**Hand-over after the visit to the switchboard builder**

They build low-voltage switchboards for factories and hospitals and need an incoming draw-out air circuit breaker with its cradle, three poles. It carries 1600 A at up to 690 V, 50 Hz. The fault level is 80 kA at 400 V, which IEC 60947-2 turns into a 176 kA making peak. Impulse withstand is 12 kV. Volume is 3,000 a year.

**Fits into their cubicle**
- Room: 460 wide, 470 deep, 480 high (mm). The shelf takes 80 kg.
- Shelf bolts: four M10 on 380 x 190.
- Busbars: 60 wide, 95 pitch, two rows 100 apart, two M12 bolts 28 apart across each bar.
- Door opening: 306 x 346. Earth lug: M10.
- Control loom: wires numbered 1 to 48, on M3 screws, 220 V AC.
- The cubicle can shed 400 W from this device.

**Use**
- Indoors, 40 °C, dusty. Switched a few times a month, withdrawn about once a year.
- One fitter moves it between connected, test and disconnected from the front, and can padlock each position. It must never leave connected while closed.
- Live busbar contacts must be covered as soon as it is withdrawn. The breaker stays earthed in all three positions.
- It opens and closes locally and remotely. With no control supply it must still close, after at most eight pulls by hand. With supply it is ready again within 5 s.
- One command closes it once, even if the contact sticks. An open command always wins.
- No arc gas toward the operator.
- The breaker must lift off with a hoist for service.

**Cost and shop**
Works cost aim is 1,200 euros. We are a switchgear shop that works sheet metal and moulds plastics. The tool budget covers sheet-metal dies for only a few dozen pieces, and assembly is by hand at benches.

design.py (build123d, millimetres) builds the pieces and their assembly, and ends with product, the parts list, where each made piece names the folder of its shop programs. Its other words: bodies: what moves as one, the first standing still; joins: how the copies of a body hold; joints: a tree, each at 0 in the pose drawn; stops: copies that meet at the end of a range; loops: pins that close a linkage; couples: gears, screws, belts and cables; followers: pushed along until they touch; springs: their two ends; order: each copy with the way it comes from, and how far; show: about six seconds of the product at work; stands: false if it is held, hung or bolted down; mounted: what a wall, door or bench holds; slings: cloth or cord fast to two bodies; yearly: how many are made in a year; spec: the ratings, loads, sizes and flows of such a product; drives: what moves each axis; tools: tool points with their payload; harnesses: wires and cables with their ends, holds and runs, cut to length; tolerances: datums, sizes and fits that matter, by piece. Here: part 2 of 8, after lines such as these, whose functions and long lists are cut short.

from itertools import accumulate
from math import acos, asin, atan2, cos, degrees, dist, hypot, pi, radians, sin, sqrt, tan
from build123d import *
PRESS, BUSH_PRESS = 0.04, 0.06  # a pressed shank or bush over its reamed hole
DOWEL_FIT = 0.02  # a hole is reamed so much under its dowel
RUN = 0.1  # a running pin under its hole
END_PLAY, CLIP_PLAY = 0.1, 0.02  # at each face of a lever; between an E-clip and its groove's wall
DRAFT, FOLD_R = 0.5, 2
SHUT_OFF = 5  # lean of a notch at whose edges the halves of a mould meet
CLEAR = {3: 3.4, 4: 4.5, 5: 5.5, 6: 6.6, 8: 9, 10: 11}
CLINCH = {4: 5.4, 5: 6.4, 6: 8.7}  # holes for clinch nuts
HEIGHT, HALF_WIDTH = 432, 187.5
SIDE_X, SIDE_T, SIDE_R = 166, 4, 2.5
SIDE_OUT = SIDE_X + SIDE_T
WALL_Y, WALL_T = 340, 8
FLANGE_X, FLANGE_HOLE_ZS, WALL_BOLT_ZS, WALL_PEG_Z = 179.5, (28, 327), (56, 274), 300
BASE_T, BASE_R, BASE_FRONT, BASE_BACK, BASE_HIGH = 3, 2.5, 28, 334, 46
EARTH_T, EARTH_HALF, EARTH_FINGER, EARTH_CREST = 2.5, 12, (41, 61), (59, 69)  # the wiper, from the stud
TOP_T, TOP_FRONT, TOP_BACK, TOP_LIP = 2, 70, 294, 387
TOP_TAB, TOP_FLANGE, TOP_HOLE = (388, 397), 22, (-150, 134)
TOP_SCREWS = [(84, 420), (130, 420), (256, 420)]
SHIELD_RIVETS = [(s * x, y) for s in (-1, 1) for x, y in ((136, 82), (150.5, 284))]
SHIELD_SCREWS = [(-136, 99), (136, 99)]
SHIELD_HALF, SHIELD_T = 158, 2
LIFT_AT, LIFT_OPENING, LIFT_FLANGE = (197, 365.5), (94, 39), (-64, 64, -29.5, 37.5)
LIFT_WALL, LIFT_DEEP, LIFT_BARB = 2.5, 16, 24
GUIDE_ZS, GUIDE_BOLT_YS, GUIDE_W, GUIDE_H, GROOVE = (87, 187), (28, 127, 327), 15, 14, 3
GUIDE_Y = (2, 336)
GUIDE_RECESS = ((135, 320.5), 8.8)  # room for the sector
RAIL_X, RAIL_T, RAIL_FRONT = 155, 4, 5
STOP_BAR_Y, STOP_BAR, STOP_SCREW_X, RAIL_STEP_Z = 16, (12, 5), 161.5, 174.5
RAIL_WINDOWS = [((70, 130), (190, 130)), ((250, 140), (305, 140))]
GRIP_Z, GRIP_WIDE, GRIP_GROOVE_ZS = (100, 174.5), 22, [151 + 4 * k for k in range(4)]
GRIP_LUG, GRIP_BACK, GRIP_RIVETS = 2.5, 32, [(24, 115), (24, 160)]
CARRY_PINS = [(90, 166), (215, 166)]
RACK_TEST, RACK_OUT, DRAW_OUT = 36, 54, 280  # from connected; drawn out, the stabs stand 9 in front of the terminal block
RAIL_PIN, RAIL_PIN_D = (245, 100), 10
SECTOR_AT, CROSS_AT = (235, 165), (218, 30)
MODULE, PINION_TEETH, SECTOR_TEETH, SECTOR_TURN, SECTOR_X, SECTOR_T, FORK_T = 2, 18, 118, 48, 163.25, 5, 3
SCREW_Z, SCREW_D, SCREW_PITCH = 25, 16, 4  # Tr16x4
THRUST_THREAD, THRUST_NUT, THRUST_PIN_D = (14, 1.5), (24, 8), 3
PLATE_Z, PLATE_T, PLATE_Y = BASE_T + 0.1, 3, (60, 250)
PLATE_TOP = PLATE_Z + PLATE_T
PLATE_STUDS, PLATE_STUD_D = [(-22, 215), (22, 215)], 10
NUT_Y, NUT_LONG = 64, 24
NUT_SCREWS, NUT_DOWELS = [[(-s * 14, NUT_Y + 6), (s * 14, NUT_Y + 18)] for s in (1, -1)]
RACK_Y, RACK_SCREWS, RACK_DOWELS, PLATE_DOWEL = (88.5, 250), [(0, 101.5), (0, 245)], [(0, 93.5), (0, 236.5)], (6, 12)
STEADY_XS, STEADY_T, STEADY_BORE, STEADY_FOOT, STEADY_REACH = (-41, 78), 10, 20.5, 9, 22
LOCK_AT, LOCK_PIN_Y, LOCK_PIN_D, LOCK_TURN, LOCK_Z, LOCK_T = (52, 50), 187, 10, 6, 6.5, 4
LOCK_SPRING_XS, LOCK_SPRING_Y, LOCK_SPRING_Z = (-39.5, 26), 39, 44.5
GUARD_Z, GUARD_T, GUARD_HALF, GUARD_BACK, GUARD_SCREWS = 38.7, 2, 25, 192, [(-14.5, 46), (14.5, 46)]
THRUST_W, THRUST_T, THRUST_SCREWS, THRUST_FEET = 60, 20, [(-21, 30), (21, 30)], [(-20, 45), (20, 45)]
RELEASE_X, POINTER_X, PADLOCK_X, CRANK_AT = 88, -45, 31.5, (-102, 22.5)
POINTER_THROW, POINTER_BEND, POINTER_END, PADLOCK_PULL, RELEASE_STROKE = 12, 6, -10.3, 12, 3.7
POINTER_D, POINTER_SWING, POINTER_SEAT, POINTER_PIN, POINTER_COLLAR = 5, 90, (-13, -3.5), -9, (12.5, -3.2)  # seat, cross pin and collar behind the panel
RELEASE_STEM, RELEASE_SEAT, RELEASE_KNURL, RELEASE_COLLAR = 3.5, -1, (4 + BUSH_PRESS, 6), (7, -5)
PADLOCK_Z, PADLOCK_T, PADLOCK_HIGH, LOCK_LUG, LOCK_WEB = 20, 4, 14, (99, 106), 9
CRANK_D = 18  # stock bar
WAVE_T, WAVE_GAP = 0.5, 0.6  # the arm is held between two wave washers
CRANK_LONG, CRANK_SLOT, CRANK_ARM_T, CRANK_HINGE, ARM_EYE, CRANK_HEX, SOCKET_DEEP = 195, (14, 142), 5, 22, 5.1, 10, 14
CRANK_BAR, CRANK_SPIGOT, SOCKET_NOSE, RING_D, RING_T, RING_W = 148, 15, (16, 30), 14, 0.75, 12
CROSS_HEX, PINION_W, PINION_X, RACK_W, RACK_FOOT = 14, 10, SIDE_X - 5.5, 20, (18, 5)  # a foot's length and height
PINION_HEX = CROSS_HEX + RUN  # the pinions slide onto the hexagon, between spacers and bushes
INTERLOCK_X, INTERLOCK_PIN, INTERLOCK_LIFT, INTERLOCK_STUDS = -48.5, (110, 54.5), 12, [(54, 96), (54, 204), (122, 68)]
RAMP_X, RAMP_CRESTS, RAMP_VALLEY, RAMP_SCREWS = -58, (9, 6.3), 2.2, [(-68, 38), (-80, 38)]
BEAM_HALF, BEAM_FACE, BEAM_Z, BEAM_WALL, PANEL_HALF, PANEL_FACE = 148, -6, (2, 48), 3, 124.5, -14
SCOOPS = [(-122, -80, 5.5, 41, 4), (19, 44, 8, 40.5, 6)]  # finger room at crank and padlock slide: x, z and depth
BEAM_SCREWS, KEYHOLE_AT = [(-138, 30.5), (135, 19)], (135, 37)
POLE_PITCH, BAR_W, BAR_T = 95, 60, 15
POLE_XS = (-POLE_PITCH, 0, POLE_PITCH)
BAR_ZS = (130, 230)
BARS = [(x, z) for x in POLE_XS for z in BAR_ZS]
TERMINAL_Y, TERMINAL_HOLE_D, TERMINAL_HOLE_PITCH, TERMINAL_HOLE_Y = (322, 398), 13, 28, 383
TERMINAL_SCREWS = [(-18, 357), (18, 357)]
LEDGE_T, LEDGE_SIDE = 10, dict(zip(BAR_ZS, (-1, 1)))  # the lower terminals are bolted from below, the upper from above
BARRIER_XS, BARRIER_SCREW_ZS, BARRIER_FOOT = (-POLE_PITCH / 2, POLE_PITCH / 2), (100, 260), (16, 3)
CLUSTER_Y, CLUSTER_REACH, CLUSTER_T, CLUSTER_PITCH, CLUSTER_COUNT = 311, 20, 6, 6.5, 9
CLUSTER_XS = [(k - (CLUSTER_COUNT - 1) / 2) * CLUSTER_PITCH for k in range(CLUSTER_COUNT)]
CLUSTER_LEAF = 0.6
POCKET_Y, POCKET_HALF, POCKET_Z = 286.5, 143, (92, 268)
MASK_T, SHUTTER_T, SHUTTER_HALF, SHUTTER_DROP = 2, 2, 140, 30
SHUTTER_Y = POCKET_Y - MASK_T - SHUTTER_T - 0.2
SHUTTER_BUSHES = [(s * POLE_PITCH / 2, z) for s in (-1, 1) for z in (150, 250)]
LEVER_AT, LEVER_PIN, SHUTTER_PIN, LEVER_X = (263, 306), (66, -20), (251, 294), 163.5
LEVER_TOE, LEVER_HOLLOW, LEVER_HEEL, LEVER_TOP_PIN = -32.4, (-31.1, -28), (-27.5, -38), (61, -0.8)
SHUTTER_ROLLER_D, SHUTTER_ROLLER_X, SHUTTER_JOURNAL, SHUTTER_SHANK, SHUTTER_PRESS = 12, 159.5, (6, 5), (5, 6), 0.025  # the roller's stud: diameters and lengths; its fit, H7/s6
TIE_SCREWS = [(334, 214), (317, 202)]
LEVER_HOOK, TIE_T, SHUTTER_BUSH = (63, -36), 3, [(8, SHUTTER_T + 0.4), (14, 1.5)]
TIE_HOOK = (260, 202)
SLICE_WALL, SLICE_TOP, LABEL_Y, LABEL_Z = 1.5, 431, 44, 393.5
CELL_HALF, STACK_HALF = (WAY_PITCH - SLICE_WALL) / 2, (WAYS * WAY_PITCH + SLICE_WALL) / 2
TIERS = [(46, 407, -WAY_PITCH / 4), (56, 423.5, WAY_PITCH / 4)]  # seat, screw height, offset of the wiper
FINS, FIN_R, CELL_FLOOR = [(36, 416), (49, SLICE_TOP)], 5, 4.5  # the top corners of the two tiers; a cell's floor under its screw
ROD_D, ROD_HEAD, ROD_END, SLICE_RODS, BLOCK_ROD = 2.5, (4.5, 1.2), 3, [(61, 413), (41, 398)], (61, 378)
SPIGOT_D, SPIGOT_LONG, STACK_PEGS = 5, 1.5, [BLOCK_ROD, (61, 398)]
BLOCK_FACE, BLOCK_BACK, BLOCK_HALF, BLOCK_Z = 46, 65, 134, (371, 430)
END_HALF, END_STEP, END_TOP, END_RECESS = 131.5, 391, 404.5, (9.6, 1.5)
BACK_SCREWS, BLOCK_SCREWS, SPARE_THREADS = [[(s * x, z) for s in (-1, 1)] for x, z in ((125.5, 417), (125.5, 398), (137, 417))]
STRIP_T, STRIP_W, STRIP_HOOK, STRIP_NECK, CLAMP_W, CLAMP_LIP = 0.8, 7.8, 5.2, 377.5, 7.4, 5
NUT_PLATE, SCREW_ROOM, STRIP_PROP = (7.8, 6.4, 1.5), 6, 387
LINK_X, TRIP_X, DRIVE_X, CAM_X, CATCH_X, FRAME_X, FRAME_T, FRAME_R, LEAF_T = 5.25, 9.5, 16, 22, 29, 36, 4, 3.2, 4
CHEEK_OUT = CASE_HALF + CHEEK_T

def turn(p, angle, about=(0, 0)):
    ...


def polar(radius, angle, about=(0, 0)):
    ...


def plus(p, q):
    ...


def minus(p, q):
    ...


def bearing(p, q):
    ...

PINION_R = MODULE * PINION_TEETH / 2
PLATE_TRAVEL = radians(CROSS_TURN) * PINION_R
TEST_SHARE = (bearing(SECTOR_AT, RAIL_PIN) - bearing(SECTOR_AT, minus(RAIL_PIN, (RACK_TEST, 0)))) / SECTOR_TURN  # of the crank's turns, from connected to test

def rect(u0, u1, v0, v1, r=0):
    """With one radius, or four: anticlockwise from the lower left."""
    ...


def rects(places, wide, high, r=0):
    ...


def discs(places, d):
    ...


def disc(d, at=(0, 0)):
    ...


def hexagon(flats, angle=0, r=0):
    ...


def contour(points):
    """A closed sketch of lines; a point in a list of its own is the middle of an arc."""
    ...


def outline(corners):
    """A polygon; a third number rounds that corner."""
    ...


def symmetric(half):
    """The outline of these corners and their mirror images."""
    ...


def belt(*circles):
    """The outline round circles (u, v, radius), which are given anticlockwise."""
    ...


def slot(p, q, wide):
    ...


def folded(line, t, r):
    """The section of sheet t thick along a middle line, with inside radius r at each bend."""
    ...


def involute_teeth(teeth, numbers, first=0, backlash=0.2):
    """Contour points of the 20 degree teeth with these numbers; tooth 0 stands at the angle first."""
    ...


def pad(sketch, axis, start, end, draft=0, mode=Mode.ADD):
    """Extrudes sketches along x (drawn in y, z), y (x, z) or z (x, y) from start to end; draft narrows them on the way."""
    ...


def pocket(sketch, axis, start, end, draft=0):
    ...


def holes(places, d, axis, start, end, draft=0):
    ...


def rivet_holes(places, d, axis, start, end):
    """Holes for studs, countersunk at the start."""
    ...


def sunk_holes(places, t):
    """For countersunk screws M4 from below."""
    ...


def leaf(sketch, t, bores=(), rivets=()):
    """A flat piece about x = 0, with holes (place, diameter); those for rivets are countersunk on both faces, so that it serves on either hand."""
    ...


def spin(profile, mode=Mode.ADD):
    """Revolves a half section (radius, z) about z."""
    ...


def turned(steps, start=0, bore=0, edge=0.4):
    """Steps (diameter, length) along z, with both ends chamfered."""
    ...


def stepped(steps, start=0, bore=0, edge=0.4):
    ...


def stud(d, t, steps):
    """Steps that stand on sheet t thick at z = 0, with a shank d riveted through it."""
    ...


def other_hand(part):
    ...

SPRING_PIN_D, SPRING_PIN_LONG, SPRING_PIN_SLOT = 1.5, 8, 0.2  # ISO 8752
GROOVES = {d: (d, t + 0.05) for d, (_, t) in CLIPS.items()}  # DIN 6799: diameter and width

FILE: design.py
def make_top_cover():
    """z = 0 is the top face."""
    mid, x = -TOP_T / 2, SIDE_X - TOP_T / 2
    with BuildPart() as piece:
        pad(folded([(TOP_FRONT - mid, TOP_LIP - HEIGHT), (TOP_FRONT - mid, mid), (TOP_FRONT + 8, mid)], TOP_T, 1.5), "x", 4.5 - SIDE_X, SIDE_X - 4.5)
        pad(rect(0.3 - SIDE_X, SIDE_X - 0.3, TOP_LIP - HEIGHT, -4.5), "y", TOP_FRONT, TOP_FRONT + TOP_T)
        pad(rect(-SIDE_OUT, SIDE_OUT, *[z - HEIGHT for z in TOP_TAB], 0.5), "y", TOP_FRONT, TOP_FRONT + TOP_T)
        pad(folded([(-x, -TOP_FLANGE), (-x, mid), (x, mid), (x, -TOP_FLANGE)], TOP_T, 1.5), "y", TOP_FRONT + 5, TOP_BACK)
        holes([(y, z - HEIGHT) for y, z in TOP_SCREWS], CLINCH[5], "x", -SIDE_X, SIDE_X)
        for places, d in ((BACK_SCREWS, CLINCH[4]), (SPARE_THREADS, 4)):
            holes([(u, z - HEIGHT) for u, z in places], d, "y", TOP_FRONT, TOP_FRONT + TOP_T)
        pocket([*discs(SHIELD_RIVETS, 4.1), *discs(SHIELD_SCREWS, 5), disc(6, TOP_HOLE)], "z", -TOP_T, 0)
    return piece.part


def make_arc_shield():
    with BuildPart() as piece:
        pad(rect(-SHIELD_HALF, SHIELD_HALF, TOP_FRONT + 5, TOP_BACK - 2, 3), "z", 0, SHIELD_T)
        pocket([*discs(SHIELD_RIVETS, 4.1), *discs(SHIELD_SCREWS, CLEAR[5])], "z", 0, SHIELD_T)
    return piece.part


def lifting_grip_slant():
    """What is cut from the sleeve's end, which is deepest where the fingers lift."""
    top = LIFT_OPENING[1] / 2
    return outline([(-top - LIFT_WALL, -9.5), (-9, -9.5), (top, -LIFT_DEEP), (-top - LIFT_WALL, -LIFT_DEEP)]), "x", -LIFT_OPENING[0], LIFT_OPENING[0]


def make_lifting_grip():
    """z = 0 lies on the side plate, y points up."""
    wide, high = LIFT_OPENING
    half = high / 2 + LIFT_WALL
    with BuildPart() as piece:
        pad(rect(*LIFT_FLANGE, 6), "z", 0, 3, 1)
        chamfer(piece.faces().sort_by(Axis.Z)[-1].edges(), 0.8)
        pad(rects([(0, 0)], wide + 2 * LIFT_WALL, 2 * half, 5), "z", 0, -LIFT_DEEP, DRAFT)
        pocket(rects([(0, 0)], wide, high, 3), "z", 3, -LIFT_DEEP, 1)
        chamfer(piece.faces().sort_by(Axis.Z)[-1].inner_wires()[0].edges(), 2)
        pocket(*lifting_grip_slant())
        for s in (-1, 1):  # barbs behind the plate, and the flange's draft over them
            pad(outline([(s * (half - 1), -SIDE_T - 0.1), (s * (half + 0.6), -SIDE_T - 0.1), (s * (half - 0.2), -8), (s * (half - 1), -8)]), "x", -LIFT_BARB / 2, LIFT_BARB / 2)
            pocket(outline([(s * half, 0), (s * (half + 20), 0), (s * (half + 20), 20 * tan(radians(1)))]), "x", -LIFT_BARB / 2 - 2, LIFT_BARB / 2 + 2)
    return piece.part


# ================================================================ Rails
def make_guide():
    """Against the side plate at x = 0; grooved above and below, so that one piece serves in all four places."""
    h, groove = GUIDE_H / 2, RAIL_X - SIDE_X
    with BuildPart() as piece:
        pad(rect(-GUIDE_W, 0, -h, h, 0.5), "y", *GUIDE_Y)
        pocket(rects([(groove, -h), (groove, h)], RAIL_T + 0.5, 2 * GROOVE), "y", *GUIDE_Y)
        pocket(rect(-GUIDE_RECESS[1], 5, *GUIDE_RECESS[0], 3), "z", -h, h)
        holes([(y, 0) for y in GUIDE_BOLT_YS], 6, "x", -GUIDE_W, 0)
        pocket(rects([(STOP_BAR_Y + END_PLAY, s * h) for s in (-1, 1)], STOP_BAR[0] + 2 * END_PLAY, 2 * GROOVE), "x", -GUIDE_W, 0)  # for the stop bar
        holes([(STOP_SCREW_X - SIDE_X, STOP_BAR_Y)], CLEAR[4], "z", -h, h)
    return piece.part


def make_stop_bar():
    """Let into the upper guide from below, across the groove. The rail's shoulder strikes it in line with its seat, and the screw only keeps it there."""
    (wide, thick), side = STOP_BAR, SIDE_X - STOP_SCREW_X - 0.5
    with BuildPart() as piece:
        pad(rect(side + 0.5 - GUIDE_W, side, -wide / 2, wide / 2) - disc(4), "z", -thick / 2, thick / 2)
    return piece.part


def make_rail():
    shoulder = STOP_BAR_Y + STOP_BAR[0] / 2 + DRAW_OUT
    low, high = GUIDE_ZS[0] + GUIDE_H / 2 - GROOVE + 0.05, GUIDE_ZS[1] - GUIDE_H / 2 + GROOVE - 0.25
    with BuildPart() as piece:
        leaf(outline([(RAIL_FRONT, low, 3), (WALL_Y, low, 3), (WALL_Y, high, 3), (shoulder, high), (shoulder, RAIL_STEP_Z, 3), (RAIL_FRONT, RAIL_STEP_Z, 3)]), RAIL_T,
             [(p, 4.1) for p in GRIP_RIVETS], [(RAIL_PIN, 8)])
        pocket([slot((y, z + 0.15), (y, high + 10), 12.3) for y, z in CARRY_PINS], "x", -RAIL_T, RAIL_T)
        pocket([slot(*ends, 30) for ends in RAIL_WINDOWS], "x", -RAIL_T, RAIL_T)
    return piece.part


def make_rail_pin():
    return stud(8, RAIL_T, [(RAIL_PIN_D, 3.4)])


def make_right_grip():
    """x = 0 is the rail's outer face."""
    (z0, z1), front, back, lip = GRIP_Z, 1, RAIL_FRONT, 2.5
    grooves = rects([(front, z) for z in GRIP_GROOVE_ZS], 1.6, 1.4, 0.5)
    section = outline([(front, z0, 1), (back + 6, z0, 1), (back + 6, z0 + lip, 1), (back, z0 + lip, 1), (back, z1 - lip, 1), (back + 6, z1 - lip, 1), (back + 6, z1, 1), (front, z1, 1)])
    with BuildPart() as piece:
        pad(section - grooves, "x", 0, GRIP_WIDE, DRAFT)
        pad(rect(front, back, z0, z1, 1) - grooves, "x", 0, -RAIL_T, DRAFT)
        pad(outline([(0, back - 1), (GRIP_LUG + 2, back - 0.3), (GRIP_LUG, back, 1), (GRIP_LUG, GRIP_BACK, 1), (0, GRIP_BACK)]), "z", z0 + 6, z1 - 6)
        holes(GRIP_RIVETS, 4.1, "x", 0, GRIP_LUG)
    return piece.part


def make_left_grip():
    return other_hand(make_right_grip())


# ================================================================ Racking drive
MESH = bearing(SECTOR_AT, CROSS_AT)
PINION_PHASE = MESH - 180  # a tooth of each pinion points at its sector


def make_sector():
    """Hardened, since its teeth hold the breaker in against a short circuit with 3 kN, which is 670 MPa at their roots."""
    with BuildPart() as piece:
        leaf(contour([polar(13, 180), polar(80, MESH - 6), *involute_teeth(SECTOR_TEETH, range(-1, 17), MESH + 180 / SECTOR_TEETH), polar(13, 40), [polar(13, 110)]]), SECTOR_T, [((0, 0), 14)])
    return piece.part


def make_racking_fork():
    """About the sector's pivot. It draws the rail's pin; at the end its front jaw lifts clear, and the rail can be pulled out by hand."""
    pin, half = minus(RAIL_PIN, SECTOR_AT), RAIL_PIN_D / 2 + 0.1
    way = bearing((0, 0), pin)
    rear_jaw = hypot(pin[0] - RACK_OUT, pin[1]) - RAIL_PIN_D / 2
    along = lambda r, side: turn((r, side * half), way)
    with BuildPart() as piece:
        leaf(contour([turn((20, -12), way), polar(68, way - 17), polar(81, way - 9), along(81, -1), along(64, -1), [polar(64 - half, way)], along(64, 1), along(sqrt(rear_jaw ** 2 - half ** 2), 1),
                      [polar(rear_jaw, way + 10)], polar(rear_jaw, way + 18), turn((20, 12), way)]), FORK_T)
    return piece.part


def make_pivot_stud(t):
    """For a lever t thick. Its shoulder bears on the side plate at z = 0; the M8 end points outward."""
    with BuildPart() as piece:
        turned([(20, 1.6), (14 - RUN, t + 0.6), (8, 16)], -t - 2.2)
        pocket([rect(8.5, 11, -10, 10), rect(-11, -8.5, -10, 10)], "z", -t - 2.2, -t - 0.6)
    return piece.part


def pinion_bore():
    """Its corners are relieved, so that they start no cracks in the quench."""
    return hexagon(PINION_HEX) + discs([polar(PINION_HEX / sqrt(3) - 0.45, 60 * k) for k in range(6)], 1.2)


def make_pinion(wide=PINION_W):
    """Hardened. In a short circuit its sector loads a tooth with 3 kN, which is 700 MPa at the root."""
    with BuildPart() as piece:
        pad(contour(involute_teeth(PINION_TEETH, range(PINION_TEETH))) - pinion_bore(), "z", -wide / 2, wide / 2)
    return piece.part


def make_rack_pinion():
    """It takes the load of both sectors, 6.1 kN, which is 490 MPa."""
    return make_pinion(RACK_W)


def make_pinion_spacer():
    return stepped([(20, PINION_X - (PINION_W + RACK_W) / 2)], RACK_W / 2, bore=17, edge=0)


def make_cross_shaft():
    """Hexagon bar with a journal at each end; z runs as x does."""
    shoulder = PINION_X + PINION_W / 2
    with BuildPart() as piece:
        turned([(13 - RUN, 2 * SIDE_OUT + 2)], -SIDE_OUT - 1)
        pad(hexagon(CROSS_HEX), "z", -shoulder, shoulder)
    return piece.part


def make_steady():
    """About the cross shaft. One on each side of the rack keeps the shaft from bowing when a short circuit pushes the breaker out with 11 kN."""
    sole, end = BASE_T - CROSS_AT[1], STEADY_REACH + 6
    with BuildPart() as piece:
        leaf(symmetric([(end, sole), (end, sole + STEADY_FOOT), (15, sole + STEADY_FOOT, 1.5), (15, 15, 14)]), STEADY_T, [((0, 0), STEADY_BORE)])
        holes([(0, s * STEADY_REACH) for s in (-1, 1)], CLEAR[5], "z", sole, sole + STEADY_FOOT)
    return piece.part


def make_cross_shaft_bush():
    with BuildPart() as piece:
        turned([(20 + BUSH_PRESS, SIDE_T), (27, 3)], -SIDE_T)
        pocket(disc(13), "z", -SIDE_T, 1.5)
    return piece.part


RACK_LINE = CROSS_AT[1] - PINION_R - PLATE_TOP
RACK_GAPS = [CROSS_AT[0] + radians((PINION_PHASE - 270) % (360 / PINION_TEETH)) * PINION_R + pi * MODULE * k for k in range(-18, 2)]


def make_rack():
    """It lies on the push plate at z = 0. At each end a dowel takes the thrust and a screw holds it down."""
    line, pitch, lean, half = RACK_LINE, pi * MODULE, tan(radians(20)), RACK_W / 2
    low, high = pitch / 4 + 0.05 - 1.25 * MODULE * lean, pitch / 4 + 0.05 + 1.5 * MODULE * lean
    with BuildPart() as piece:
        pad(rect(-half, half, *RACK_Y), "z", 0, line + MODULE)
        pocket([outline([(y - low, line - 1.25 * MODULE), (y + low, line - 1.25 * MODULE), (y + high, line + 1.5 * MODULE), (y - high, line + 1.5 * MODULE)])
                for y in RACK_GAPS], "x", -half, half)
        pocket(rects([(0, y) for y in RACK_Y], RACK_W, 2 * RACK_FOOT[0]), "z", RACK_FOOT[1], line + MODULE)
        pocket([*discs(RACK_SCREWS, CLEAR[4]), *discs(RACK_DOWELS, PLATE_DOWEL[0] - DOWEL_FIT)], "z", 0, RACK_FOOT[1])
    return piece.part


def make_push_plate():
    """Two slots guide and stop it; the lock pin drops into three notches; the upright fork turns the pointer."""
    (y0, y1), x, r = PLATE_Y, LOCK_AT[0], LOCK_PIN_D / 2
    with BuildPart() as piece:
        pad(outline([(-34, y0 + 2, 1), (x + 19, y0 + 2, 3), (x + 19, y1, 3), (-34, y1, 3), (-34, y0 + 24, 3), (-55, y0 + 24, 3), (-55, y0 + 7), (-34, y0 + 7)]), "z", 0, PLATE_T)
        pad(folded([(y0 + 1.5, 19), (y0 + 1.5, PLATE_T / 2), (y0 + 8, PLATE_T / 2)], PLATE_T, BASE_R), "x", POINTER_X - 8, POINTER_X + 8)
        pocket(slot((POINTER_X, 9.4), (POINTER_X, 30), 6), "y", y0, y0 + PLATE_T)
        pocket([slot((u, v - 0.15), (u, v - PLATE_TRAVEL + 0.15), PLATE_STUD_D + 0.3) for u, v in PLATE_STUDS], "z", 0, PLATE_T)
        pocket(rect(x - (LOCK_PIN_Y - LOCK_AT[1]) * sin(radians(LOCK_TURN)) - r, x - 3.7, LOCK_PIN_Y - PLATE_TRAVEL - r - 1.5, LOCK_PIN_Y + r + 1.5, 1), "z", 0, PLATE_T)
        pocket([slot((x - 6, LOCK_PIN_Y - f * PLATE_TRAVEL), (x - 0.5, LOCK_PIN_Y - f * PLATE_TRAVEL), LOCK_PIN_D + 1) for f in (0, TEST_SHARE, 1)], "z", 0, PLATE_T)
        pocket([*discs(RACK_SCREWS, 4), *discs(RACK_DOWELS + NUT_DOWELS, PLATE_DOWEL[0] - DOWEL_FIT)], "z", 0, PLATE_T)
        sunk_holes(NUT_SCREWS, PLATE_T)
    return piece.part


def make_plate_stud():
    return stud(8, BASE_T, [(PLATE_STUD_D, PLATE_T + 0.3), (16, 2)])


THRUST_FRONT, THRUST_SIDE, THRUST_REBATE = BASE_FRONT + BASE_T, PADLOCK_X - PADLOCK_T / 2 - 0.2, 3


def make_thrust_block():
    """Screwed into the base's corner, it takes the lead screw's thrust; its side steadies the padlock slide."""
    y = THRUST_FRONT
    with BuildPart() as piece:
        pad(rect(y, y + THRUST_T, BASE_T, GUARD_Z) - rect(y, y + THRUST_REBATE, BASE_T, BASE_T + THRUST_REBATE), "x", THRUST_SIDE - THRUST_W, THRUST_SIDE)
        holes([(0, SCREW_Z)], 20, "y", y, y + THRUST_T)
        holes(THRUST_SCREWS, 6, "y", y, y + 12)
        holes(THRUST_FEET, 4, "z", BASE_T, BASE_T + 12)
        holes(GUARD_SCREWS, 4, "z", GUARD_Z - 9, GUARD_Z)
    return piece.part


def make_screw_nut():
    with BuildPart() as piece:
        pad(rect(-20, 20, 0, NUT_LONG), "z", 0, 32)
        holes([(0, SCREW_Z - PLATE_TOP)], SCREW_D, "y", 0, NUT_LONG)
        for places, d in ((NUT_SCREWS, 4), (NUT_DOWELS, PLATE_DOWEL[0] - DOWEL_FIT)):
            holes([(x, y - NUT_Y) for x, y in places], d, "z", 0, 12)
    return piece.part


SCREW_START, SCREW_THREAD, SCREW_BUSH = 1, 129, BASE_T + THRUST_T + 0.5
SCREW_STEPS = [(THRUST_THREAD[0], THRUST_NUT[1] + 0.85), (14 - RUN, SCREW_BUSH + 4.25), (22, 5), (11.4, 6), (SCREW_D, SCREW_THREAD)]
THRUST_FACE, SCREW_END = [SCREW_START + SOCKET_DEEP + sum(long for _, long in steps) for steps in (SCREW_STEPS[:1], SCREW_STEPS)]
THRUST_PIN_Y = THRUST_FACE - THRUST_NUT[1] / 2


def turned_lead_screw():
    return stepped([(11.4, SOCKET_DEEP), *SCREW_STEPS], SCREW_START)


def make_lead_screw():
    """z runs rearward as y does; the crank fits the hexagon."""
    screw = turned_lead_screw()
    with BuildPart() as piece:
        add(screw)
        pocket(disc(SCREW_D) - hexagon(CRANK_HEX), "z", SCREW_START, SCREW_START + SOCKET_DEEP)
        holes([(0, THRUST_PIN_Y)], THRUST_PIN_D, "y", -SCREW_D, SCREW_D)
    return piece.part


def make_thrust_nut():
    """Set for the screw's end play, then pinned. Its face runs on the bush's flange, with 3 MPa in racking in and 22 in a short circuit."""
    with BuildPart() as piece:
        turned([THRUST_NUT], -THRUST_NUT[1] / 2, THRUST_THREAD[0])
        holes([(0, 0)], THRUST_PIN_D, "y", -THRUST_NUT[0], THRUST_NUT[0])
    return piece.part


def make_screw_bush():
    return stepped([(28, 4), (20 + BUSH_PRESS, SCREW_BUSH)], -4, bore=14)


def make_lock_lever():
    """About its pivot. The button presses the web between its two leaves, the spring pulls the upper leaf, and the padlock slide can block the lug."""
    reach, arm, lug = LOCK_PIN_Y - LOCK_AT[1], RELEASE_X - LOCK_AT[0], PADLOCK_X + 2.3 - LOCK_AT[0]
    hook, upper, h = minus((LOCK_SPRING_XS[1], LOCK_SPRING_Y), LOCK_AT), LOCK_SPRING_Z - LOCK_Z, LOCK_T / 2
    near, far = LOCK_LUG
    with BuildPart() as piece:
        pad(outline([(-9, -9, 6), (9, -9, 3), (12, -1), (arm + 7, -1), (arm + 7, 11, 3), (21, 11, 5), (21, reach - 10, 10), (9, reach + 10, 6), (-10, reach + 10, 6), (-10, reach - 6, 4),
                     (-5, reach - 11, 4), (-5, far, 2), (lug, far, 1), (lug, near, 1), (-5, near, 2), (-5, 14), (-9, 8, 3)]), "z", 0, LOCK_T)
        pad(folded([(0, upper), (h - LOCK_WEB, upper), (h - LOCK_WEB, h), (0, h)], LOCK_T, FRAME_R), "x", arm - 7, arm + 7)
        pad(outline([(*plus(hook, (-5, -5)), 4), (9, -9, 3), (12, -1), (arm + 7, -1), (arm + 7, 9, 3), (-6, 9, 6), (*plus(hook, (-5, 3)), 4)]), "z", upper - h, upper + h)
        pocket([disc(8), disc(3, hook)], "z", 0, upper + h)
        rivet_holes([(0, reach)], 8, "z", LOCK_T, 0)
    return piece.part


def make_lock_pin():
    return stud(8, LOCK_T, [(LOCK_PIN_D, LOCK_Z - BASE_T - 0.4)])


LOCK_TOP = LOCK_SPRING_Z + LOCK_T / 2


def make_lock_stud():
    return stud(8, BASE_T, [(18, LOCK_Z - BASE_T - 0.05), (8 - RUN, LOCK_TOP - LOCK_Z + 0.15), GROOVES[6], (8 - RUN, 1.5)])


def make_screw_guard():
    """It keeps dirt off screw and nut, and its lip holds the lock spring. y and z as in the cradle."""
    h = GUARD_T / 2
    top, side, hook = GUARD_Z + h, GUARD_HALF - h, LOCK_SPRING_XS[0]
    with BuildPart() as piece:
        pad(rect(-GUARD_HALF, GUARD_HALF, THRUST_FRONT + 0.5, 60, (2, 2, 0, 0)), "z", GUARD_Z, top + h)
        pocket(rects([(s * GUARD_HALF, 59) for s in (-1, 1)], 9, 2), "z", GUARD_Z, top + h)
        pad(folded([(-side, top - 10), (-side, top), (side, top), (side, top - 10)], GUARD_T, 1.5), "y", 60, GUARD_BACK)
        pad(rect(hook - 13.5, 0, LOCK_SPRING_Y + 4, 55), "z", GUARD_Z, top + h)
        pad(folded([(LOCK_SPRING_Y, BEAM_Z[1]), (LOCK_SPRING_Y, top), (LOCK_SPRING_Y + 5, top)], GUARD_T, 1), "x", hook - 13.5, hook + 3.5)
        holes([(hook, LOCK_SPRING_Z)], 2.5, "y", LOCK_SPRING_Y - h, LOCK_SPRING_Y + h)
        holes(GUARD_SCREWS, CLEAR[4], "z", GUARD_Z, top + h)
    return piece.part


SHORT_POST, LONG_POST = 3, 15.5


def make_spring_post(reach):
    """Pressed into a plate; a spring hooks into the groove, reach above it."""
    return stepped([(4 + PRESS, PLATE_T), (6, reach - 0.6), (3, 1.2), (6, 1)], -PLATE_T, edge=0.3)


def pointer_path():
    """The rod's skewed length runs through the push plate's fork, which has turned it half way at test; y as in the cradle."""
    y, r = PLATE_Y[0] + PLATE_T / 2, POINTER_THROW
    skew = lambda f: (-r * f * (1 / TEST_SHARE - 1), y + PLATE_TRAVEL * f, -r * (1 - f))
    return [(0, POINTER_END, 0), (0, 36, 0), skew(-0.015), skew(1.08)]


def make_pointer_rod():
    with BuildPart() as piece:
        with BuildLine():
            FilletPolyline(*pointer_path(), radius=POINTER_BEND)
        with BuildSketch(Plane.XZ.offset(-POINTER_END)):
            Circle(POINTER_D / 2)
        sweep()
        with Locations(Pos(0, PANEL_FACE - POINTER_PIN, 0) * Rot(0, POINTER_SWING / 2, 0)):
            Hole(SPRING_PIN_D / 2)
    return piece.part


def make_interlock_ramp():
    """Its two crests lift the breaker's interlock slide between the three positions.
    A closed breaker trips 5.7 from connected, while the clusters stay on the stabs' flats for 12; it can't close again before test."""
    y, low, v = INTERLOCK_PIN[0], INTERLOCK_PIN[1] - 3.1, RAMP_VALLEY
    crest = lambda a, b, high: [(y - a - v, low), (y - a - v - high, low + high, 1), (y - b + v + high, low + high, 1), (y - b + v, low)]
    seat = BASE_FRONT + BASE_T
    with BuildPart() as piece:
        leaf(outline([(seat + 8, 31), (y + 6, 40, 3), (y + 6, low, 2), *crest(0, RACK_TEST, RAMP_CRESTS[0]), *crest(RACK_TEST, RACK_OUT, RAMP_CRESTS[1]),
                      (y - RACK_OUT - v, low, 3), (seat + 8, 45)]), 3)
        pad(folded([(0, seat + 8), (0, seat + 1.5), (-30, seat + 1.5)], 3, FOLD_R), "z", 31, 45)
        holes([(x - RAMP_X, z) for x, z in RAMP_SCREWS], 4, "y", seat, seat + 3)
    return piece.part


def make_earth_wiper():
    """50 mm2, under the earth bolt's head. The breaker's cheek runs up the finger's long slope, and is earthed from before the disconnected position.
    A crank at the finger's root clears the sector."""
    h, (near, far) = EARTH_T / 2, EARTH_CREST
    crest = SIDE_X - BASE_T - CHEEK_OUT - h
    with BuildPart() as piece:
        pad(rect(-EARTH_HALF, EARTH_HALF, -11, EARTH_FINGER[1], (2, 2, 0, 6)) - disc(CLEAR[10]), "x", 0, EARTH_T)
        pad(folded([(h, EARTH_HALF), (h, EARTH_HALF + 3), (h + 5.5, EARTH_HALF + 12), (crest, near), (crest, far), (crest - 3, far + 12)], EARTH_T, 2 * EARTH_T), "z", *EARTH_FINGER)
    return piece.part


# ================================================================ Racking beam
def scoop(low, high, deep, back=0.3):
    return Pos(PANEL_FACE + back, 0) * contour([(-1, low), (0, low), [(deep, (low + high) / 2)], (0, high), (-1, high)])


def make_beam():
    """y as in the cradle; a shell that is open toward the base."""
    (z0, z1), wall = BEAM_Z, BEAM_WALL
    with BuildPart() as piece:
        pad(outline([(-BEAM_HALF, z0), (BEAM_HALF, z0), (BEAM_HALF, z1 - 4), (BEAM_HALF - 4, z1), (4 - BEAM_HALF, z1), (-BEAM_HALF, z1 - 4)]), "y", BASE_FRONT, BEAM_FACE, DRAFT)
        fillet(piece.faces().sort_by(Axis.Y)[0].edges(), 0.6)
        pad(rect(-PANEL_HALF, PANEL_HALF, z0 + 1, z1 - 3.5, 1.5), "y", BEAM_FACE, PANEL_FACE, 1)
        fillet(piece.faces().sort_by(Axis.Y)[0].edges(), 1)
        pad(outline([(BEAM_HALF - 2, 6), (BEAM_HALF + 5, 6), (BEAM_HALF + 8, 9), (BEAM_HALF + 8, 23), (BEAM_HALF - 2, 23)]), "y", BASE_FRONT, BEAM_FACE + 2, DRAFT)  # lug for a door lock
        pocket(rect(BEAM_HALF - 8, BEAM_HALF + 5, 9, 20.5, 1), "y", BASE_FRONT, BEAM_FACE + 2 + wall, DRAFT)
        pocket(rect(wall - BEAM_HALF, BEAM_HALF - wall, z0 + wall, z1 - wall, 3), "y", BASE_FRONT, BEAM_FACE + wall, DRAFT)
        pocket(rect(wall - PANEL_HALF, PANEL_HALF - wall, z0 + 4, z1 - 6.5, 2), "y", BEAM_FACE + wall, PANEL_FACE + wall, 1)
        fillet(piece.faces().filter_by(Axis.Y).sort_by(Axis.Y)[1].edges(), wall / 2)
        pad([disc(18, BEAM_SCREWS[0]), disc(14, BEAM_SCREWS[1]), rect(BEAM_SCREWS[1][0], BEAM_HALF - 1, 20.7, 23.2)], "y", BEAM_FACE + wall, BASE_FRONT, DRAFT)
        pad(disc(14, KEYHOLE_AT), "y", BEAM_FACE + wall, BEAM_FACE + 7, 1)
        pad(disc(25, CRANK_AT), "y", PANEL_FACE + wall, BASE_FRONT, DRAFT)
        pad(disc(22, (0, SCREW_Z)), "y", PANEL_FACE + wall, 14, DRAFT)
        for x0, x1, low, high, deep in SCOOPS:
            pad(scoop(low, high, deep, wall), "x", x0 - 2, x1 + 2)
            pocket(scoop(low, high, deep), "x", x0, x1)
        pocket([disc(17, (0, SCREW_Z)), disc(22.6, (POINTER_X, SCREW_Z)), disc(11.4, (RELEASE_X, SCREW_Z)), *rects([(PADLOCK_X, 24.2)], 4.5, 32)], "y", PANEL_FACE, 14, DRAFT)
        pocket(disc(21, CRANK_AT), "y", PANEL_FACE, BEAM_FACE, 1)
        pocket(disc(CRANK_D + 1, CRANK_AT), "y", BEAM_FACE, BASE_FRONT, DRAFT)
        pocket([disc(13.5, BEAM_SCREWS[0]), disc(10, BEAM_SCREWS[1])], "y", BEAM_FACE, BASE_FRONT - wall, DRAFT)
        holes([KEYHOLE_AT], 10.5, "y", BEAM_FACE, BEAM_FACE + 5, 1)
        pocket(rects([KEYHOLE_AT], 4.5, 14), "y", BEAM_FACE, BEAM_FACE + 1.8, 1)
        holes(BEAM_SCREWS, CLEAR[4], "y", BASE_FRONT - wall, BASE_FRONT)
        ticks = [[turn(p, k * POINTER_SWING / 2, (POINTER_X, SCREW_Z)) for p in [(POINTER_X - u, SCREW_Z + v) for u, v in ((12.5, -2), (12.5, 2), (15.5, 2), (15.5, -2))]] for k in (-1, 0, 1)]
        pocket([outline(t) for t in ticks], "y", PANEL_FACE, PANEL_FACE + 0.4)  # connected, test, disconnected
    return piece.part


def pointer_moulding():
    """z points forward from the beam's panel. Its skirt reaches the base."""
    back, bore, (mouth, floor) = PANEL_FACE - BASE_FRONT + 0.2, POINTER_D / 2 + 0.03, POINTER_SEAT
    rim, collar = POINTER_COLLAR
    with BuildPart() as piece:
        spin(outline([(0, 0.5), (10.9, 0.5), (11, collar, 0.3), (rim, collar), (rim, -5), (10.8, -5, 0.8), (10.4, back), (9, back), (8.6, -2.5, 1), (4.4, -2.5, 1), (4.2, mouth),
                      (bore + 0.1, mouth), (bore, floor), (2, floor), (1.9, -1), (0, -1)]))
        pad(rect(-10.6, 10.6, -1.8, 1.8), "z", 0.5, 2, 5)
    return piece.part


def make_pointer():
    """The pin goes in through the skirt."""
    moulding = pointer_moulding()
    with BuildPart() as piece:
        add(moulding)
        holes([(0, POINTER_PIN)], SPRING_PIN_D, "y", -12, 12)
    return piece.part


def make_release_button():
    """z points forward from the beam's panel."""
    (rim, back), seat, floor = RELEASE_COLLAR, (RELEASE_KNURL[0] - BUSH_PRESS) / 2, RELEASE_SEAT + RELEASE_KNURL[1]
    with BuildPart() as piece:
        spin(outline([(0, floor), (seat, floor), (seat, RELEASE_SEAT), (3.7, RELEASE_SEAT, 0.8), (3.9, back), (rim, back), (rim, -BEAM_WALL), (5.55, -BEAM_WALL), (5.35, 7, 1.5), (0, 7)]))
    return piece.part


def make_release_stem():
    """Knurled into its button, it runs through the base to the lock lever."""
    reach = LOCK_AT[1] - LOCK_WEB - PANEL_FACE
    with BuildPart() as piece:
        turned([(RELEASE_STEM, reach + RELEASE_SEAT), RELEASE_KNURL], -reach, edge=0)
        fillet(piece.edges().sort_by(Axis.Z)[0], 1)
        chamfer(piece.edges().sort_by(Axis.Z)[-1], 0.4)
    return piece.part


def make_padlock_slide():
    """Pulled out, it shows its eye, and its foot stands beside the lock lever's lug."""
    shoulder, foot = BEAM_FACE + BEAM_WALL + PADLOCK_PULL, LOCK_AT[1] + LOCK_LUG[0] + PADLOCK_PULL
    low, high = PADLOCK_Z - PADLOCK_HIGH / 2, PADLOCK_Z + PADLOCK_HIGH / 2
    with BuildPart() as piece:
        leaf(outline([(PANEL_FACE, 8.6, 2), (shoulder, 8.6), (shoulder, 6), (BASE_FRONT, 6), (BASE_FRONT, low), (foot, low), (foot, LOCK_Z), (foot + 8, LOCK_Z), (foot + 8, LOCK_Z + 14, 3),
                      (foot - 6, LOCK_Z + 14), (foot - 12, high), (BASE_FRONT, high), (BASE_FRONT, 43), (shoulder, 43), (shoulder, 39.8), (PANEL_FACE, 39.8, 2)]), PADLOCK_T,
             [((PANEL_FACE + 11, 24), 8)])  # behind the beam's face
    return piece.part


def turned_socket():
    with BuildPart() as piece:
        turned([SOCKET_NOSE, (CRANK_D, CRANK_LONG - CRANK_BAR - SOCKET_NOSE[1])], -CRANK_LONG, CRANK_HEX)
        pocket(disc(RING_D), "z", -CRANK_BAR, -CRANK_BAR - CRANK_SPIGOT - 0.5)
    return piece.part


def make_crank_socket():
    """Its nose enters the beam and fits the lead screw's hexagon."""
    sleeve = turned_socket()
    with BuildPart() as piece:
        add(sleeve)
        pocket(hexagon(CRANK_HEX + 0.15), "z", -CRANK_LONG, SOCKET_DEEP - CRANK_LONG)
    return piece.part


def make_tolerance_ring():
    """Racking takes 2 N m. At 6 the socket slips on this ring, so that lock and stops never take over 2.3 kN. Its waves are."""
    with BuildPart() as piece:
        turned([(RING_D + PRESS, RING_W)], -CRANK_BAR - (CRANK_SPIGOT + RING_W) / 2, RING_D - 2 * RING_T - PRESS, 0)
        pocket(rect(0, RING_D, -0.5, 0.5), "z", -CRANK_LONG, 0)
    return piece.part

def turned_crank():
    land = (RING_D - RUN, (CRANK_SPIGOT - RING_W) / 2 - END_PLAY)
    with BuildPart() as piece:
        turned([land, (RING_D - 2 * RING_T, RING_W + 2 * END_PLAY), land, (CRANK_D, CRANK_BAR)], -CRANK_BAR - CRANK_SPIGOT, edge=0)
        chamfer(piece.edges().sort_by(Axis.Z)[0], 0.4)
        chamfer(piece.edges().sort_by(Axis.Z)[-1], 1.5)
    return piece.part


def make_crank():
    bar = turned_crank()
    with BuildPart() as piece:
        add(bar)
        pocket(slot(*[(0, -z) for z in CRANK_SLOT], CRANK_ARM_T + 2 * WAVE_GAP), "y", -CRANK_D, CRANK_D)
        holes([(0, -CRANK_HINGE)], 5 - DOWEL_FIT, "x", -CRANK_D, CRANK_D)
    return piece.part


def make_crank_arm():
    with BuildPart() as piece:
        leaf(slot((0, 0), (0, -110), 13), CRANK_ARM_T, [((0, 0), ARM_EYE)])
    return piece.part


# ================================================================ Main circuit of the cradle
def make_rear_wall():
    """y = 0 lies on the flanges of the sides. All but its rim is."""
    deep, (z0, z1) = POCKET_Y - WALL_Y, POCKET_Z
    half = [(HALF_WIDTH, 38, 2), (HALF_WIDTH, 80), (SIDE_OUT + 2, 100), (SIDE_OUT + 2, 240), (HALF_WIDTH + 1, 255), (HALF_WIDTH + 1, 307, 2)]
    with BuildPart() as piece:
        pad(symmetric(half), "y", 0, WALL_T, 1)
        pad(rect(-POCKET_HALF, POCKET_HALF, z0, z1, 6), "y", 0, deep, DRAFT)
        pocket([rect(x - 42, x + 42, low, high, 4) for x in POLE_XS for low, high in ((z0 + 5, 177), (183, z1 - 5))], "y", deep, 0, DRAFT)
        pad(rects([(x, z + LEDGE_SIDE[z] * (LEDGE_T - 5) / 2) for x, z in BARS], 72, BAR_T + LEDGE_T + 5, 3), "y", WALL_T, 25, DRAFT)
        pad(rects([(x, sum(BAR_ZS) / 2) for x in POLE_XS], 72, 5, 2), "y", WALL_T, 25, 1)
        pocket(rects([(x, z - LEDGE_SIDE[z] * 0.2) for x, z in BARS], BAR_W + 0.8, BAR_T + 0.8), "y", 0, 25, DRAFT)
        pad(discs([(-FLANGE_X, WALL_PEG_Z), (FLANGE_X, WALL_PEG_Z)], 7.8), "y", 0, -SIDE_T, 2)
        holes([(s * FLANGE_X, z) for s in (-1, 1) for z in WALL_BOLT_ZS], CLEAR[8], "y", WALL_T, 0, DRAFT)
        holes(SHUTTER_BUSHES, 3.7, "y", deep, deep + 14, DRAFT)
        holes([(x, z) for x in BARRIER_XS for z in BARRIER_SCREW_ZS], 3.7, "y", WALL_T, WALL_T - 15, DRAFT)
        for z, s in LEDGE_SIDE.items():
            outer = z + s * (BAR_T / 2 + LEDGE_T)
            places = [(x + u, y - WALL_Y) for x in POLE_XS for u, y in TERMINAL_SCREWS]
            holes(places, CLEAR[6], "z", outer, z, DRAFT)
            holes(places, 13, "z", outer, outer - s)
    return piece.part


def make_phase_barrier():
    """Between two poles' terminals; y = 0 lies on the rear wall."""
    (low, high), (wide, t) = BARRIER_SCREW_ZS, BARRIER_FOOT
    with BuildPart() as piece:
        pad(slot((0, low), (0, high), wide), "y", 0, t, 1)
        pad(rect(-1.4, 1.4, low + 6, high - 6), "y", t, TERMINAL_Y[1] - WALL_Y - WALL_T, DRAFT)
        fillet(piece.edges().filter_by(Axis.X).group_by(Axis.Y)[-1], 8)
        fillet(piece.faces().filter_by(Axis.Y).sort_by(Axis.Y)[1].inner_wires()[0].edges(), 1)
        holes([(0, low), (0, high)], CLEAR[4], "y", 0, t)
    return piece.part


def make_terminal():
    long = TERMINAL_Y[1] - TERMINAL_Y[0]
    with BuildPart() as piece:
        pad(rects([(0, 0)], BAR_W, BAR_T), "y", 0, long)
        holes([(CLUSTER_Y + CLUSTER_REACH - TERMINAL_Y[0], s * (BAR_T / 2 + 4.2)) for s in (-1, 1)], 10, "x", -BAR_W, BAR_W)
        holes([(x, y - TERMINAL_Y[0]) for x, y in TERMINAL_SCREWS], 6, "z", -BAR_T, BAR_T)
        holes([(s * TERMINAL_HOLE_PITCH / 2, TERMINAL_HOLE_Y - TERMINAL_Y[0]) for s in (-1, 1)], TERMINAL_HOLE_D, "z", -BAR_T, BAR_T)
    return piece.part


def make_cluster_finger():
    """It bridges stab and terminal; z = 0 is their middle."""
    a, face = CLUSTER_REACH, BAR_T / 2
    with BuildPart() as piece:
        leaf(contour([(-a - 4, face + 4), [(-a, face)], (3.2 - a, face + 1.6), (-14, 10), (-1.1, 10), (-1.1, 12), (1.1, 12), (1.1, 10), (14, 10), (a - 3.2, face + 0.8), [(a, face - 0.8)],
                      (a + 4, face + 3.2), (a + 4, 23), (a, 23), (a, 21), (-a, 21), (-a, 23), (-a - 4, 23)]), CLUSTER_T)
    return piece.part


CLUSTER_W, CLUSTER_CAGE_T = CLUSTER_PITCH * (CLUSTER_COUNT - 1) + CLUSTER_T, 2


def make_cluster_cage():
    h = CLUSTER_CAGE_T / 2
    with BuildPart() as piece:
        pad(rects([(0, 0)], 83, 63, 4), "y", -h, h)
        pocket(rects([(0, -19.5), (0, 19.5)], CLUSTER_W + 0.2, 16), "y", -h, h)
    return piece.part


def make_cluster_spring():
    """A leaf under the cage's bar, with a tongue on each end of each finger."""
    end, ridge = CLUSTER_REACH - 0.5, 27.5 - CLUSTER_LEAF / 2
    with BuildPart() as piece:
        leaf(folded([(-end, 21.28), (-2.5, ridge), (2.5, ridge), (end, 21.28)], CLUSTER_LEAF, 3), CLUSTER_W)
        pocket(rects([(x + CLUSTER_PITCH / 2, s * 14) for x in CLUSTER_XS[:-1] for s in (-1, 1)], 1, 18), "z", 20, 28)
    return piece.part


def make_mask():
    with BuildPart() as piece:
        pad(rect(-POCKET_HALF, POCKET_HALF, *POCKET_Z, 6), "y", 0, MASK_T)
        pocket([*rects(BARS, BAR_W + 4, BAR_T + 3, 1.5), *discs(SHUTTER_BUSHES, CLEAR[4])], "y", 0, MASK_T)
    return piece.part


def make_shutter():
    """Shut, it laps each of the mask's six slots by 12. Each ear lies between a lever's two pins, so the levers' springs drive it down and keep it there."""
    z, ear, half = LEVER_AT[1] + LEVER_PIN[1], 336 - SHUTTER_Y, SHUTTER_HALF
    low, top = z - 9, z + 16
    with BuildPart() as piece:
        pad(symmetric([(half, 110, 4), (half, z - 24), (160, low), (160, top)]), "y", 0, SHUTTER_T)
        pad([rect(x, x + 3.6, low, top) for x in (-160, 156.4)], "y", SHUTTER_T, ear, DRAFT)
        pad(rect(-157, 157, top - 2.5, top), "y", SHUTTER_T, 14, DRAFT)
        pocket(outline([(SHUTTER_T, low), (ear, low), (ear, z + 3.06), (23, z + 2.8)]), "x", -161, 161)
        pocket([*rects(BARS, BAR_W + 4, BAR_T + 3, 1.5), *[slot((x, v - 0.5), (x, v + SHUTTER_DROP - 0.15), 8.3) for x, v in SHUTTER_BUSHES]], "y", 0, SHUTTER_T)
    return piece.part


def make_shutter_bush():
    return stepped(SHUTTER_BUSH, bore=CLEAR[4], edge=0.2)


def make_shutter_lever():
    """From test on, the breaker's roller pushes its face back on an arm of 18 or more, and then rides along the flat top. It would lock at a friction of 0.75."""
    top, (heel, foot) = SHUTTER_PIN[1] - SHUTTER_ROLLER_D / 2 - LEVER_AT[1], LEVER_HEEL
    with BuildPart() as piece:
        leaf([contour([(LEVER_TOE, top), [LEVER_HOLLOW], LEVER_HEEL, (heel + 8, foot), (4, top - 10), (16, -4), (-5, 0), (-5, top)]),
              belt((0, 0, 10.5), (*LEVER_HOOK, 6), (*LEVER_PIN, 7), (*LEVER_TOP_PIN, 7))], LEAF_T, [((0, 0), 14), (LEVER_PIN, 6 - DOWEL_FIT), (LEVER_TOP_PIN, 6 - DOWEL_FIT), (LEVER_HOOK, 4)])
        for corner, radius in (((LEVER_TOE, top), 1), (LEVER_HEEL, 2), ((-5, top), 4), ((4, top - 10), 8)):
            fillet(piece.edges().filter_by(Axis.X).sort_by_distance((0, *corner))[0], radius)
    return piece.part


def make_spring_tie():
    """It carries the shutter spring's lower post."""
    front = TIE_HOOK[0] - 6
    with BuildPart() as piece:
        leaf(outline([(front, 196, 2), (339.5, 196, 2), (339.5, 220, 2), (328, 220, 2), (322, 208, 2), (front, 208, 2)]), TIE_T, [(p, 4) for p in (*TIE_SCREWS, TIE_HOOK)])
    return piece.part


# ================================================================ Control terminals
SPIGOTS = SLICE_RODS + STACK_PEGS
ROD_GRIPS = {"Slice rod": 2 * STACK_HALF + SPIGOT_LONG, "Block rod": 2 * END_HALF}


def slice_outline():
    (low_y, low_z), (high_y, _), foot = *FINS, BLOCK_Z[0]
    return outline([(BLOCK_BACK, foot), (BLOCK_BACK, SLICE_TOP), (*FINS[1], FIN_R), (high_y, low_z, 0.5), (*FINS[0], FIN_R), (low_y, LABEL_Z, 0.5), (LABEL_Y, LABEL_Z, 0.5), (LABEL_Y, foot)])


def slice_web(pegs=()):
    """Its spigots centre it in the slice to its left and lengthen the creepage to the rods."""
    back = -CELL_HALF - SLICE_WALL
    pad(slice_outline(), "x", -CELL_HALF, back, 2)
    pad(discs(SPIGOTS, SPIGOT_D), "x", back, back - SPIGOT_LONG, 1)
    for p in pegs:
        pad(disc(SPIGOT_D, p), "x", -CELL_HALF, SPIGOT_LONG - CELL_HALF, 1)
    holes(SPIGOTS, ROD_D + 0.2, "x", back - SPIGOT_LONG, SPIGOT_LONG - CELL_HALF)


NUT_LEDGE = NUT_PLATE[1] / 2 + 0.1


def terminal_cell():
    """About the screw's seat: room for wire, nut, screw and the strip's hook."""
    nut, shank, deep = STRIP_T + NUT_PLATE[2] + 0.1, NUT_LEDGE - 1.1, SCREW_ROOM
    under, over = STRIP_HOOK - 0.6, STRIP_HOOK + 0.6
    return outline([(-11, -CELL_FLOOR), (0, -CELL_FLOOR), (0, -NUT_LEDGE), (nut, -NUT_LEDGE), (nut, -shank), (deep, -shank, 0.5), (deep, shank, 0.5), (nut, shank),
                    (nut, under, 0.5), (deep, under, 0.4), (deep, over, 0.4), (0, over), (0, 11), (-11, 11)])


def make_terminal_slice():
    """One way of both tiers."""
    (low_y, low_z, _), (high_y, high_z, _) = TIERS
    w, r, below, neck = SLICE_WALL, 0.5, BLOCK_Z[0] - 1, STRIP_NECK + 0.5
    parting, rear, back, step = (low_y + high_y + STRIP_T - w) / 2, low_y + SCREW_ROOM + w, BLOCK_BACK - w, FINS[1][0] + w
    low_seat, high_seat, roof, floor = low_z - NUT_LEDGE - w, high_z - NUT_LEDGE - w, low_z + STRIP_HOOK + 0.6 + w, high_z - CELL_FLOOR - w
    passage = lambda y, z: [(y + w, z, r), (y + w, z + 2 * w), (y, z + 2 * w)]
    front_room = outline([(LABEL_Y + w, below), (parting + w, below), (parting + w, neck), (low_y + STRIP_T, neck, r), (low_y + STRIP_T, neck + w, r), (parting, neck + w, r),
                          (parting, low_seat, r), *passage(low_y, low_seat), (low_y, LABEL_Z), (LABEL_Y + w, LABEL_Z - 2)])
    rear_room = outline([(parting + w, below), (BLOCK_BACK + 1, below), (BLOCK_BACK + 1, BLOCK_ROD[1]), (back, BLOCK_ROD[1]), (back, high_seat, r), *passage(high_y, high_seat),
                         (high_y, floor, r), (step, floor, r), (step, roof, r), (rear, roof, 1), (rear, low_seat), (parting + w, low_seat - 2 * w),
                         (parting + w, STRIP_PROP + w, r), (high_y, STRIP_PROP + w, r), (high_y, STRIP_PROP, r), (parting + w, STRIP_PROP, r)])
    sleeves = [slot((y, z), (BLOCK_BACK + 5, z), 2 * (y - high_y - STRIP_T)) for y, z in SPIGOTS if y > high_y]
    rooms = front_room + (rear_room - sleeves) + [Pos(y, z) * terminal_cell() for y, z, _ in TIERS]
    with BuildPart() as piece:
        slice_web()
        pad(slice_outline() - rooms - discs(SPIGOTS, SPIGOT_D), "x", -CELL_HALF, CELL_HALF, DRAFT)
    return piece.part


def make_end_plate():
    with BuildPart() as piece:
        slice_web(STACK_PEGS)
    return piece.part


def stack_rod(name):
    """Its head bears on z = 0; the far end is threaded."""
    return stepped([ROD_HEAD, (ROD_D, ROD_GRIPS[name] + ROD_END)], -ROD_HEAD[1], edge=0)


def make_slice_rod():
    return stack_rod("Slice rod")


def make_block_rod():
    return stack_rod("Block rod")


def end_block_outline():
    foot = BLOCK_Z[0]
    return outline([(STACK_HALF, foot), (END_HALF, foot, 0.5), (END_HALF, END_STEP, 0.5), (BLOCK_HALF, END_STEP, 0.5), (BLOCK_HALF, END_TOP, 1), (STACK_HALF, END_TOP)])


def end_block_forks():
    """The sketch, start and end of the forks for the stack's pegs, and of that for the rod."""
    fork = lambda p, d: belt((*p, d / 2), (p[0] + 10, p[1], d / 2 + 10 * sin(radians(SHUT_OFF))))
    return [([fork(p, SPIGOT_D) for p in STACK_PEGS], "x", STACK_HALF - 3, STACK_HALF + 3), (fork(BLOCK_ROD, ROD_D + 0.1), "x", STACK_HALF, BLOCK_HALF)]
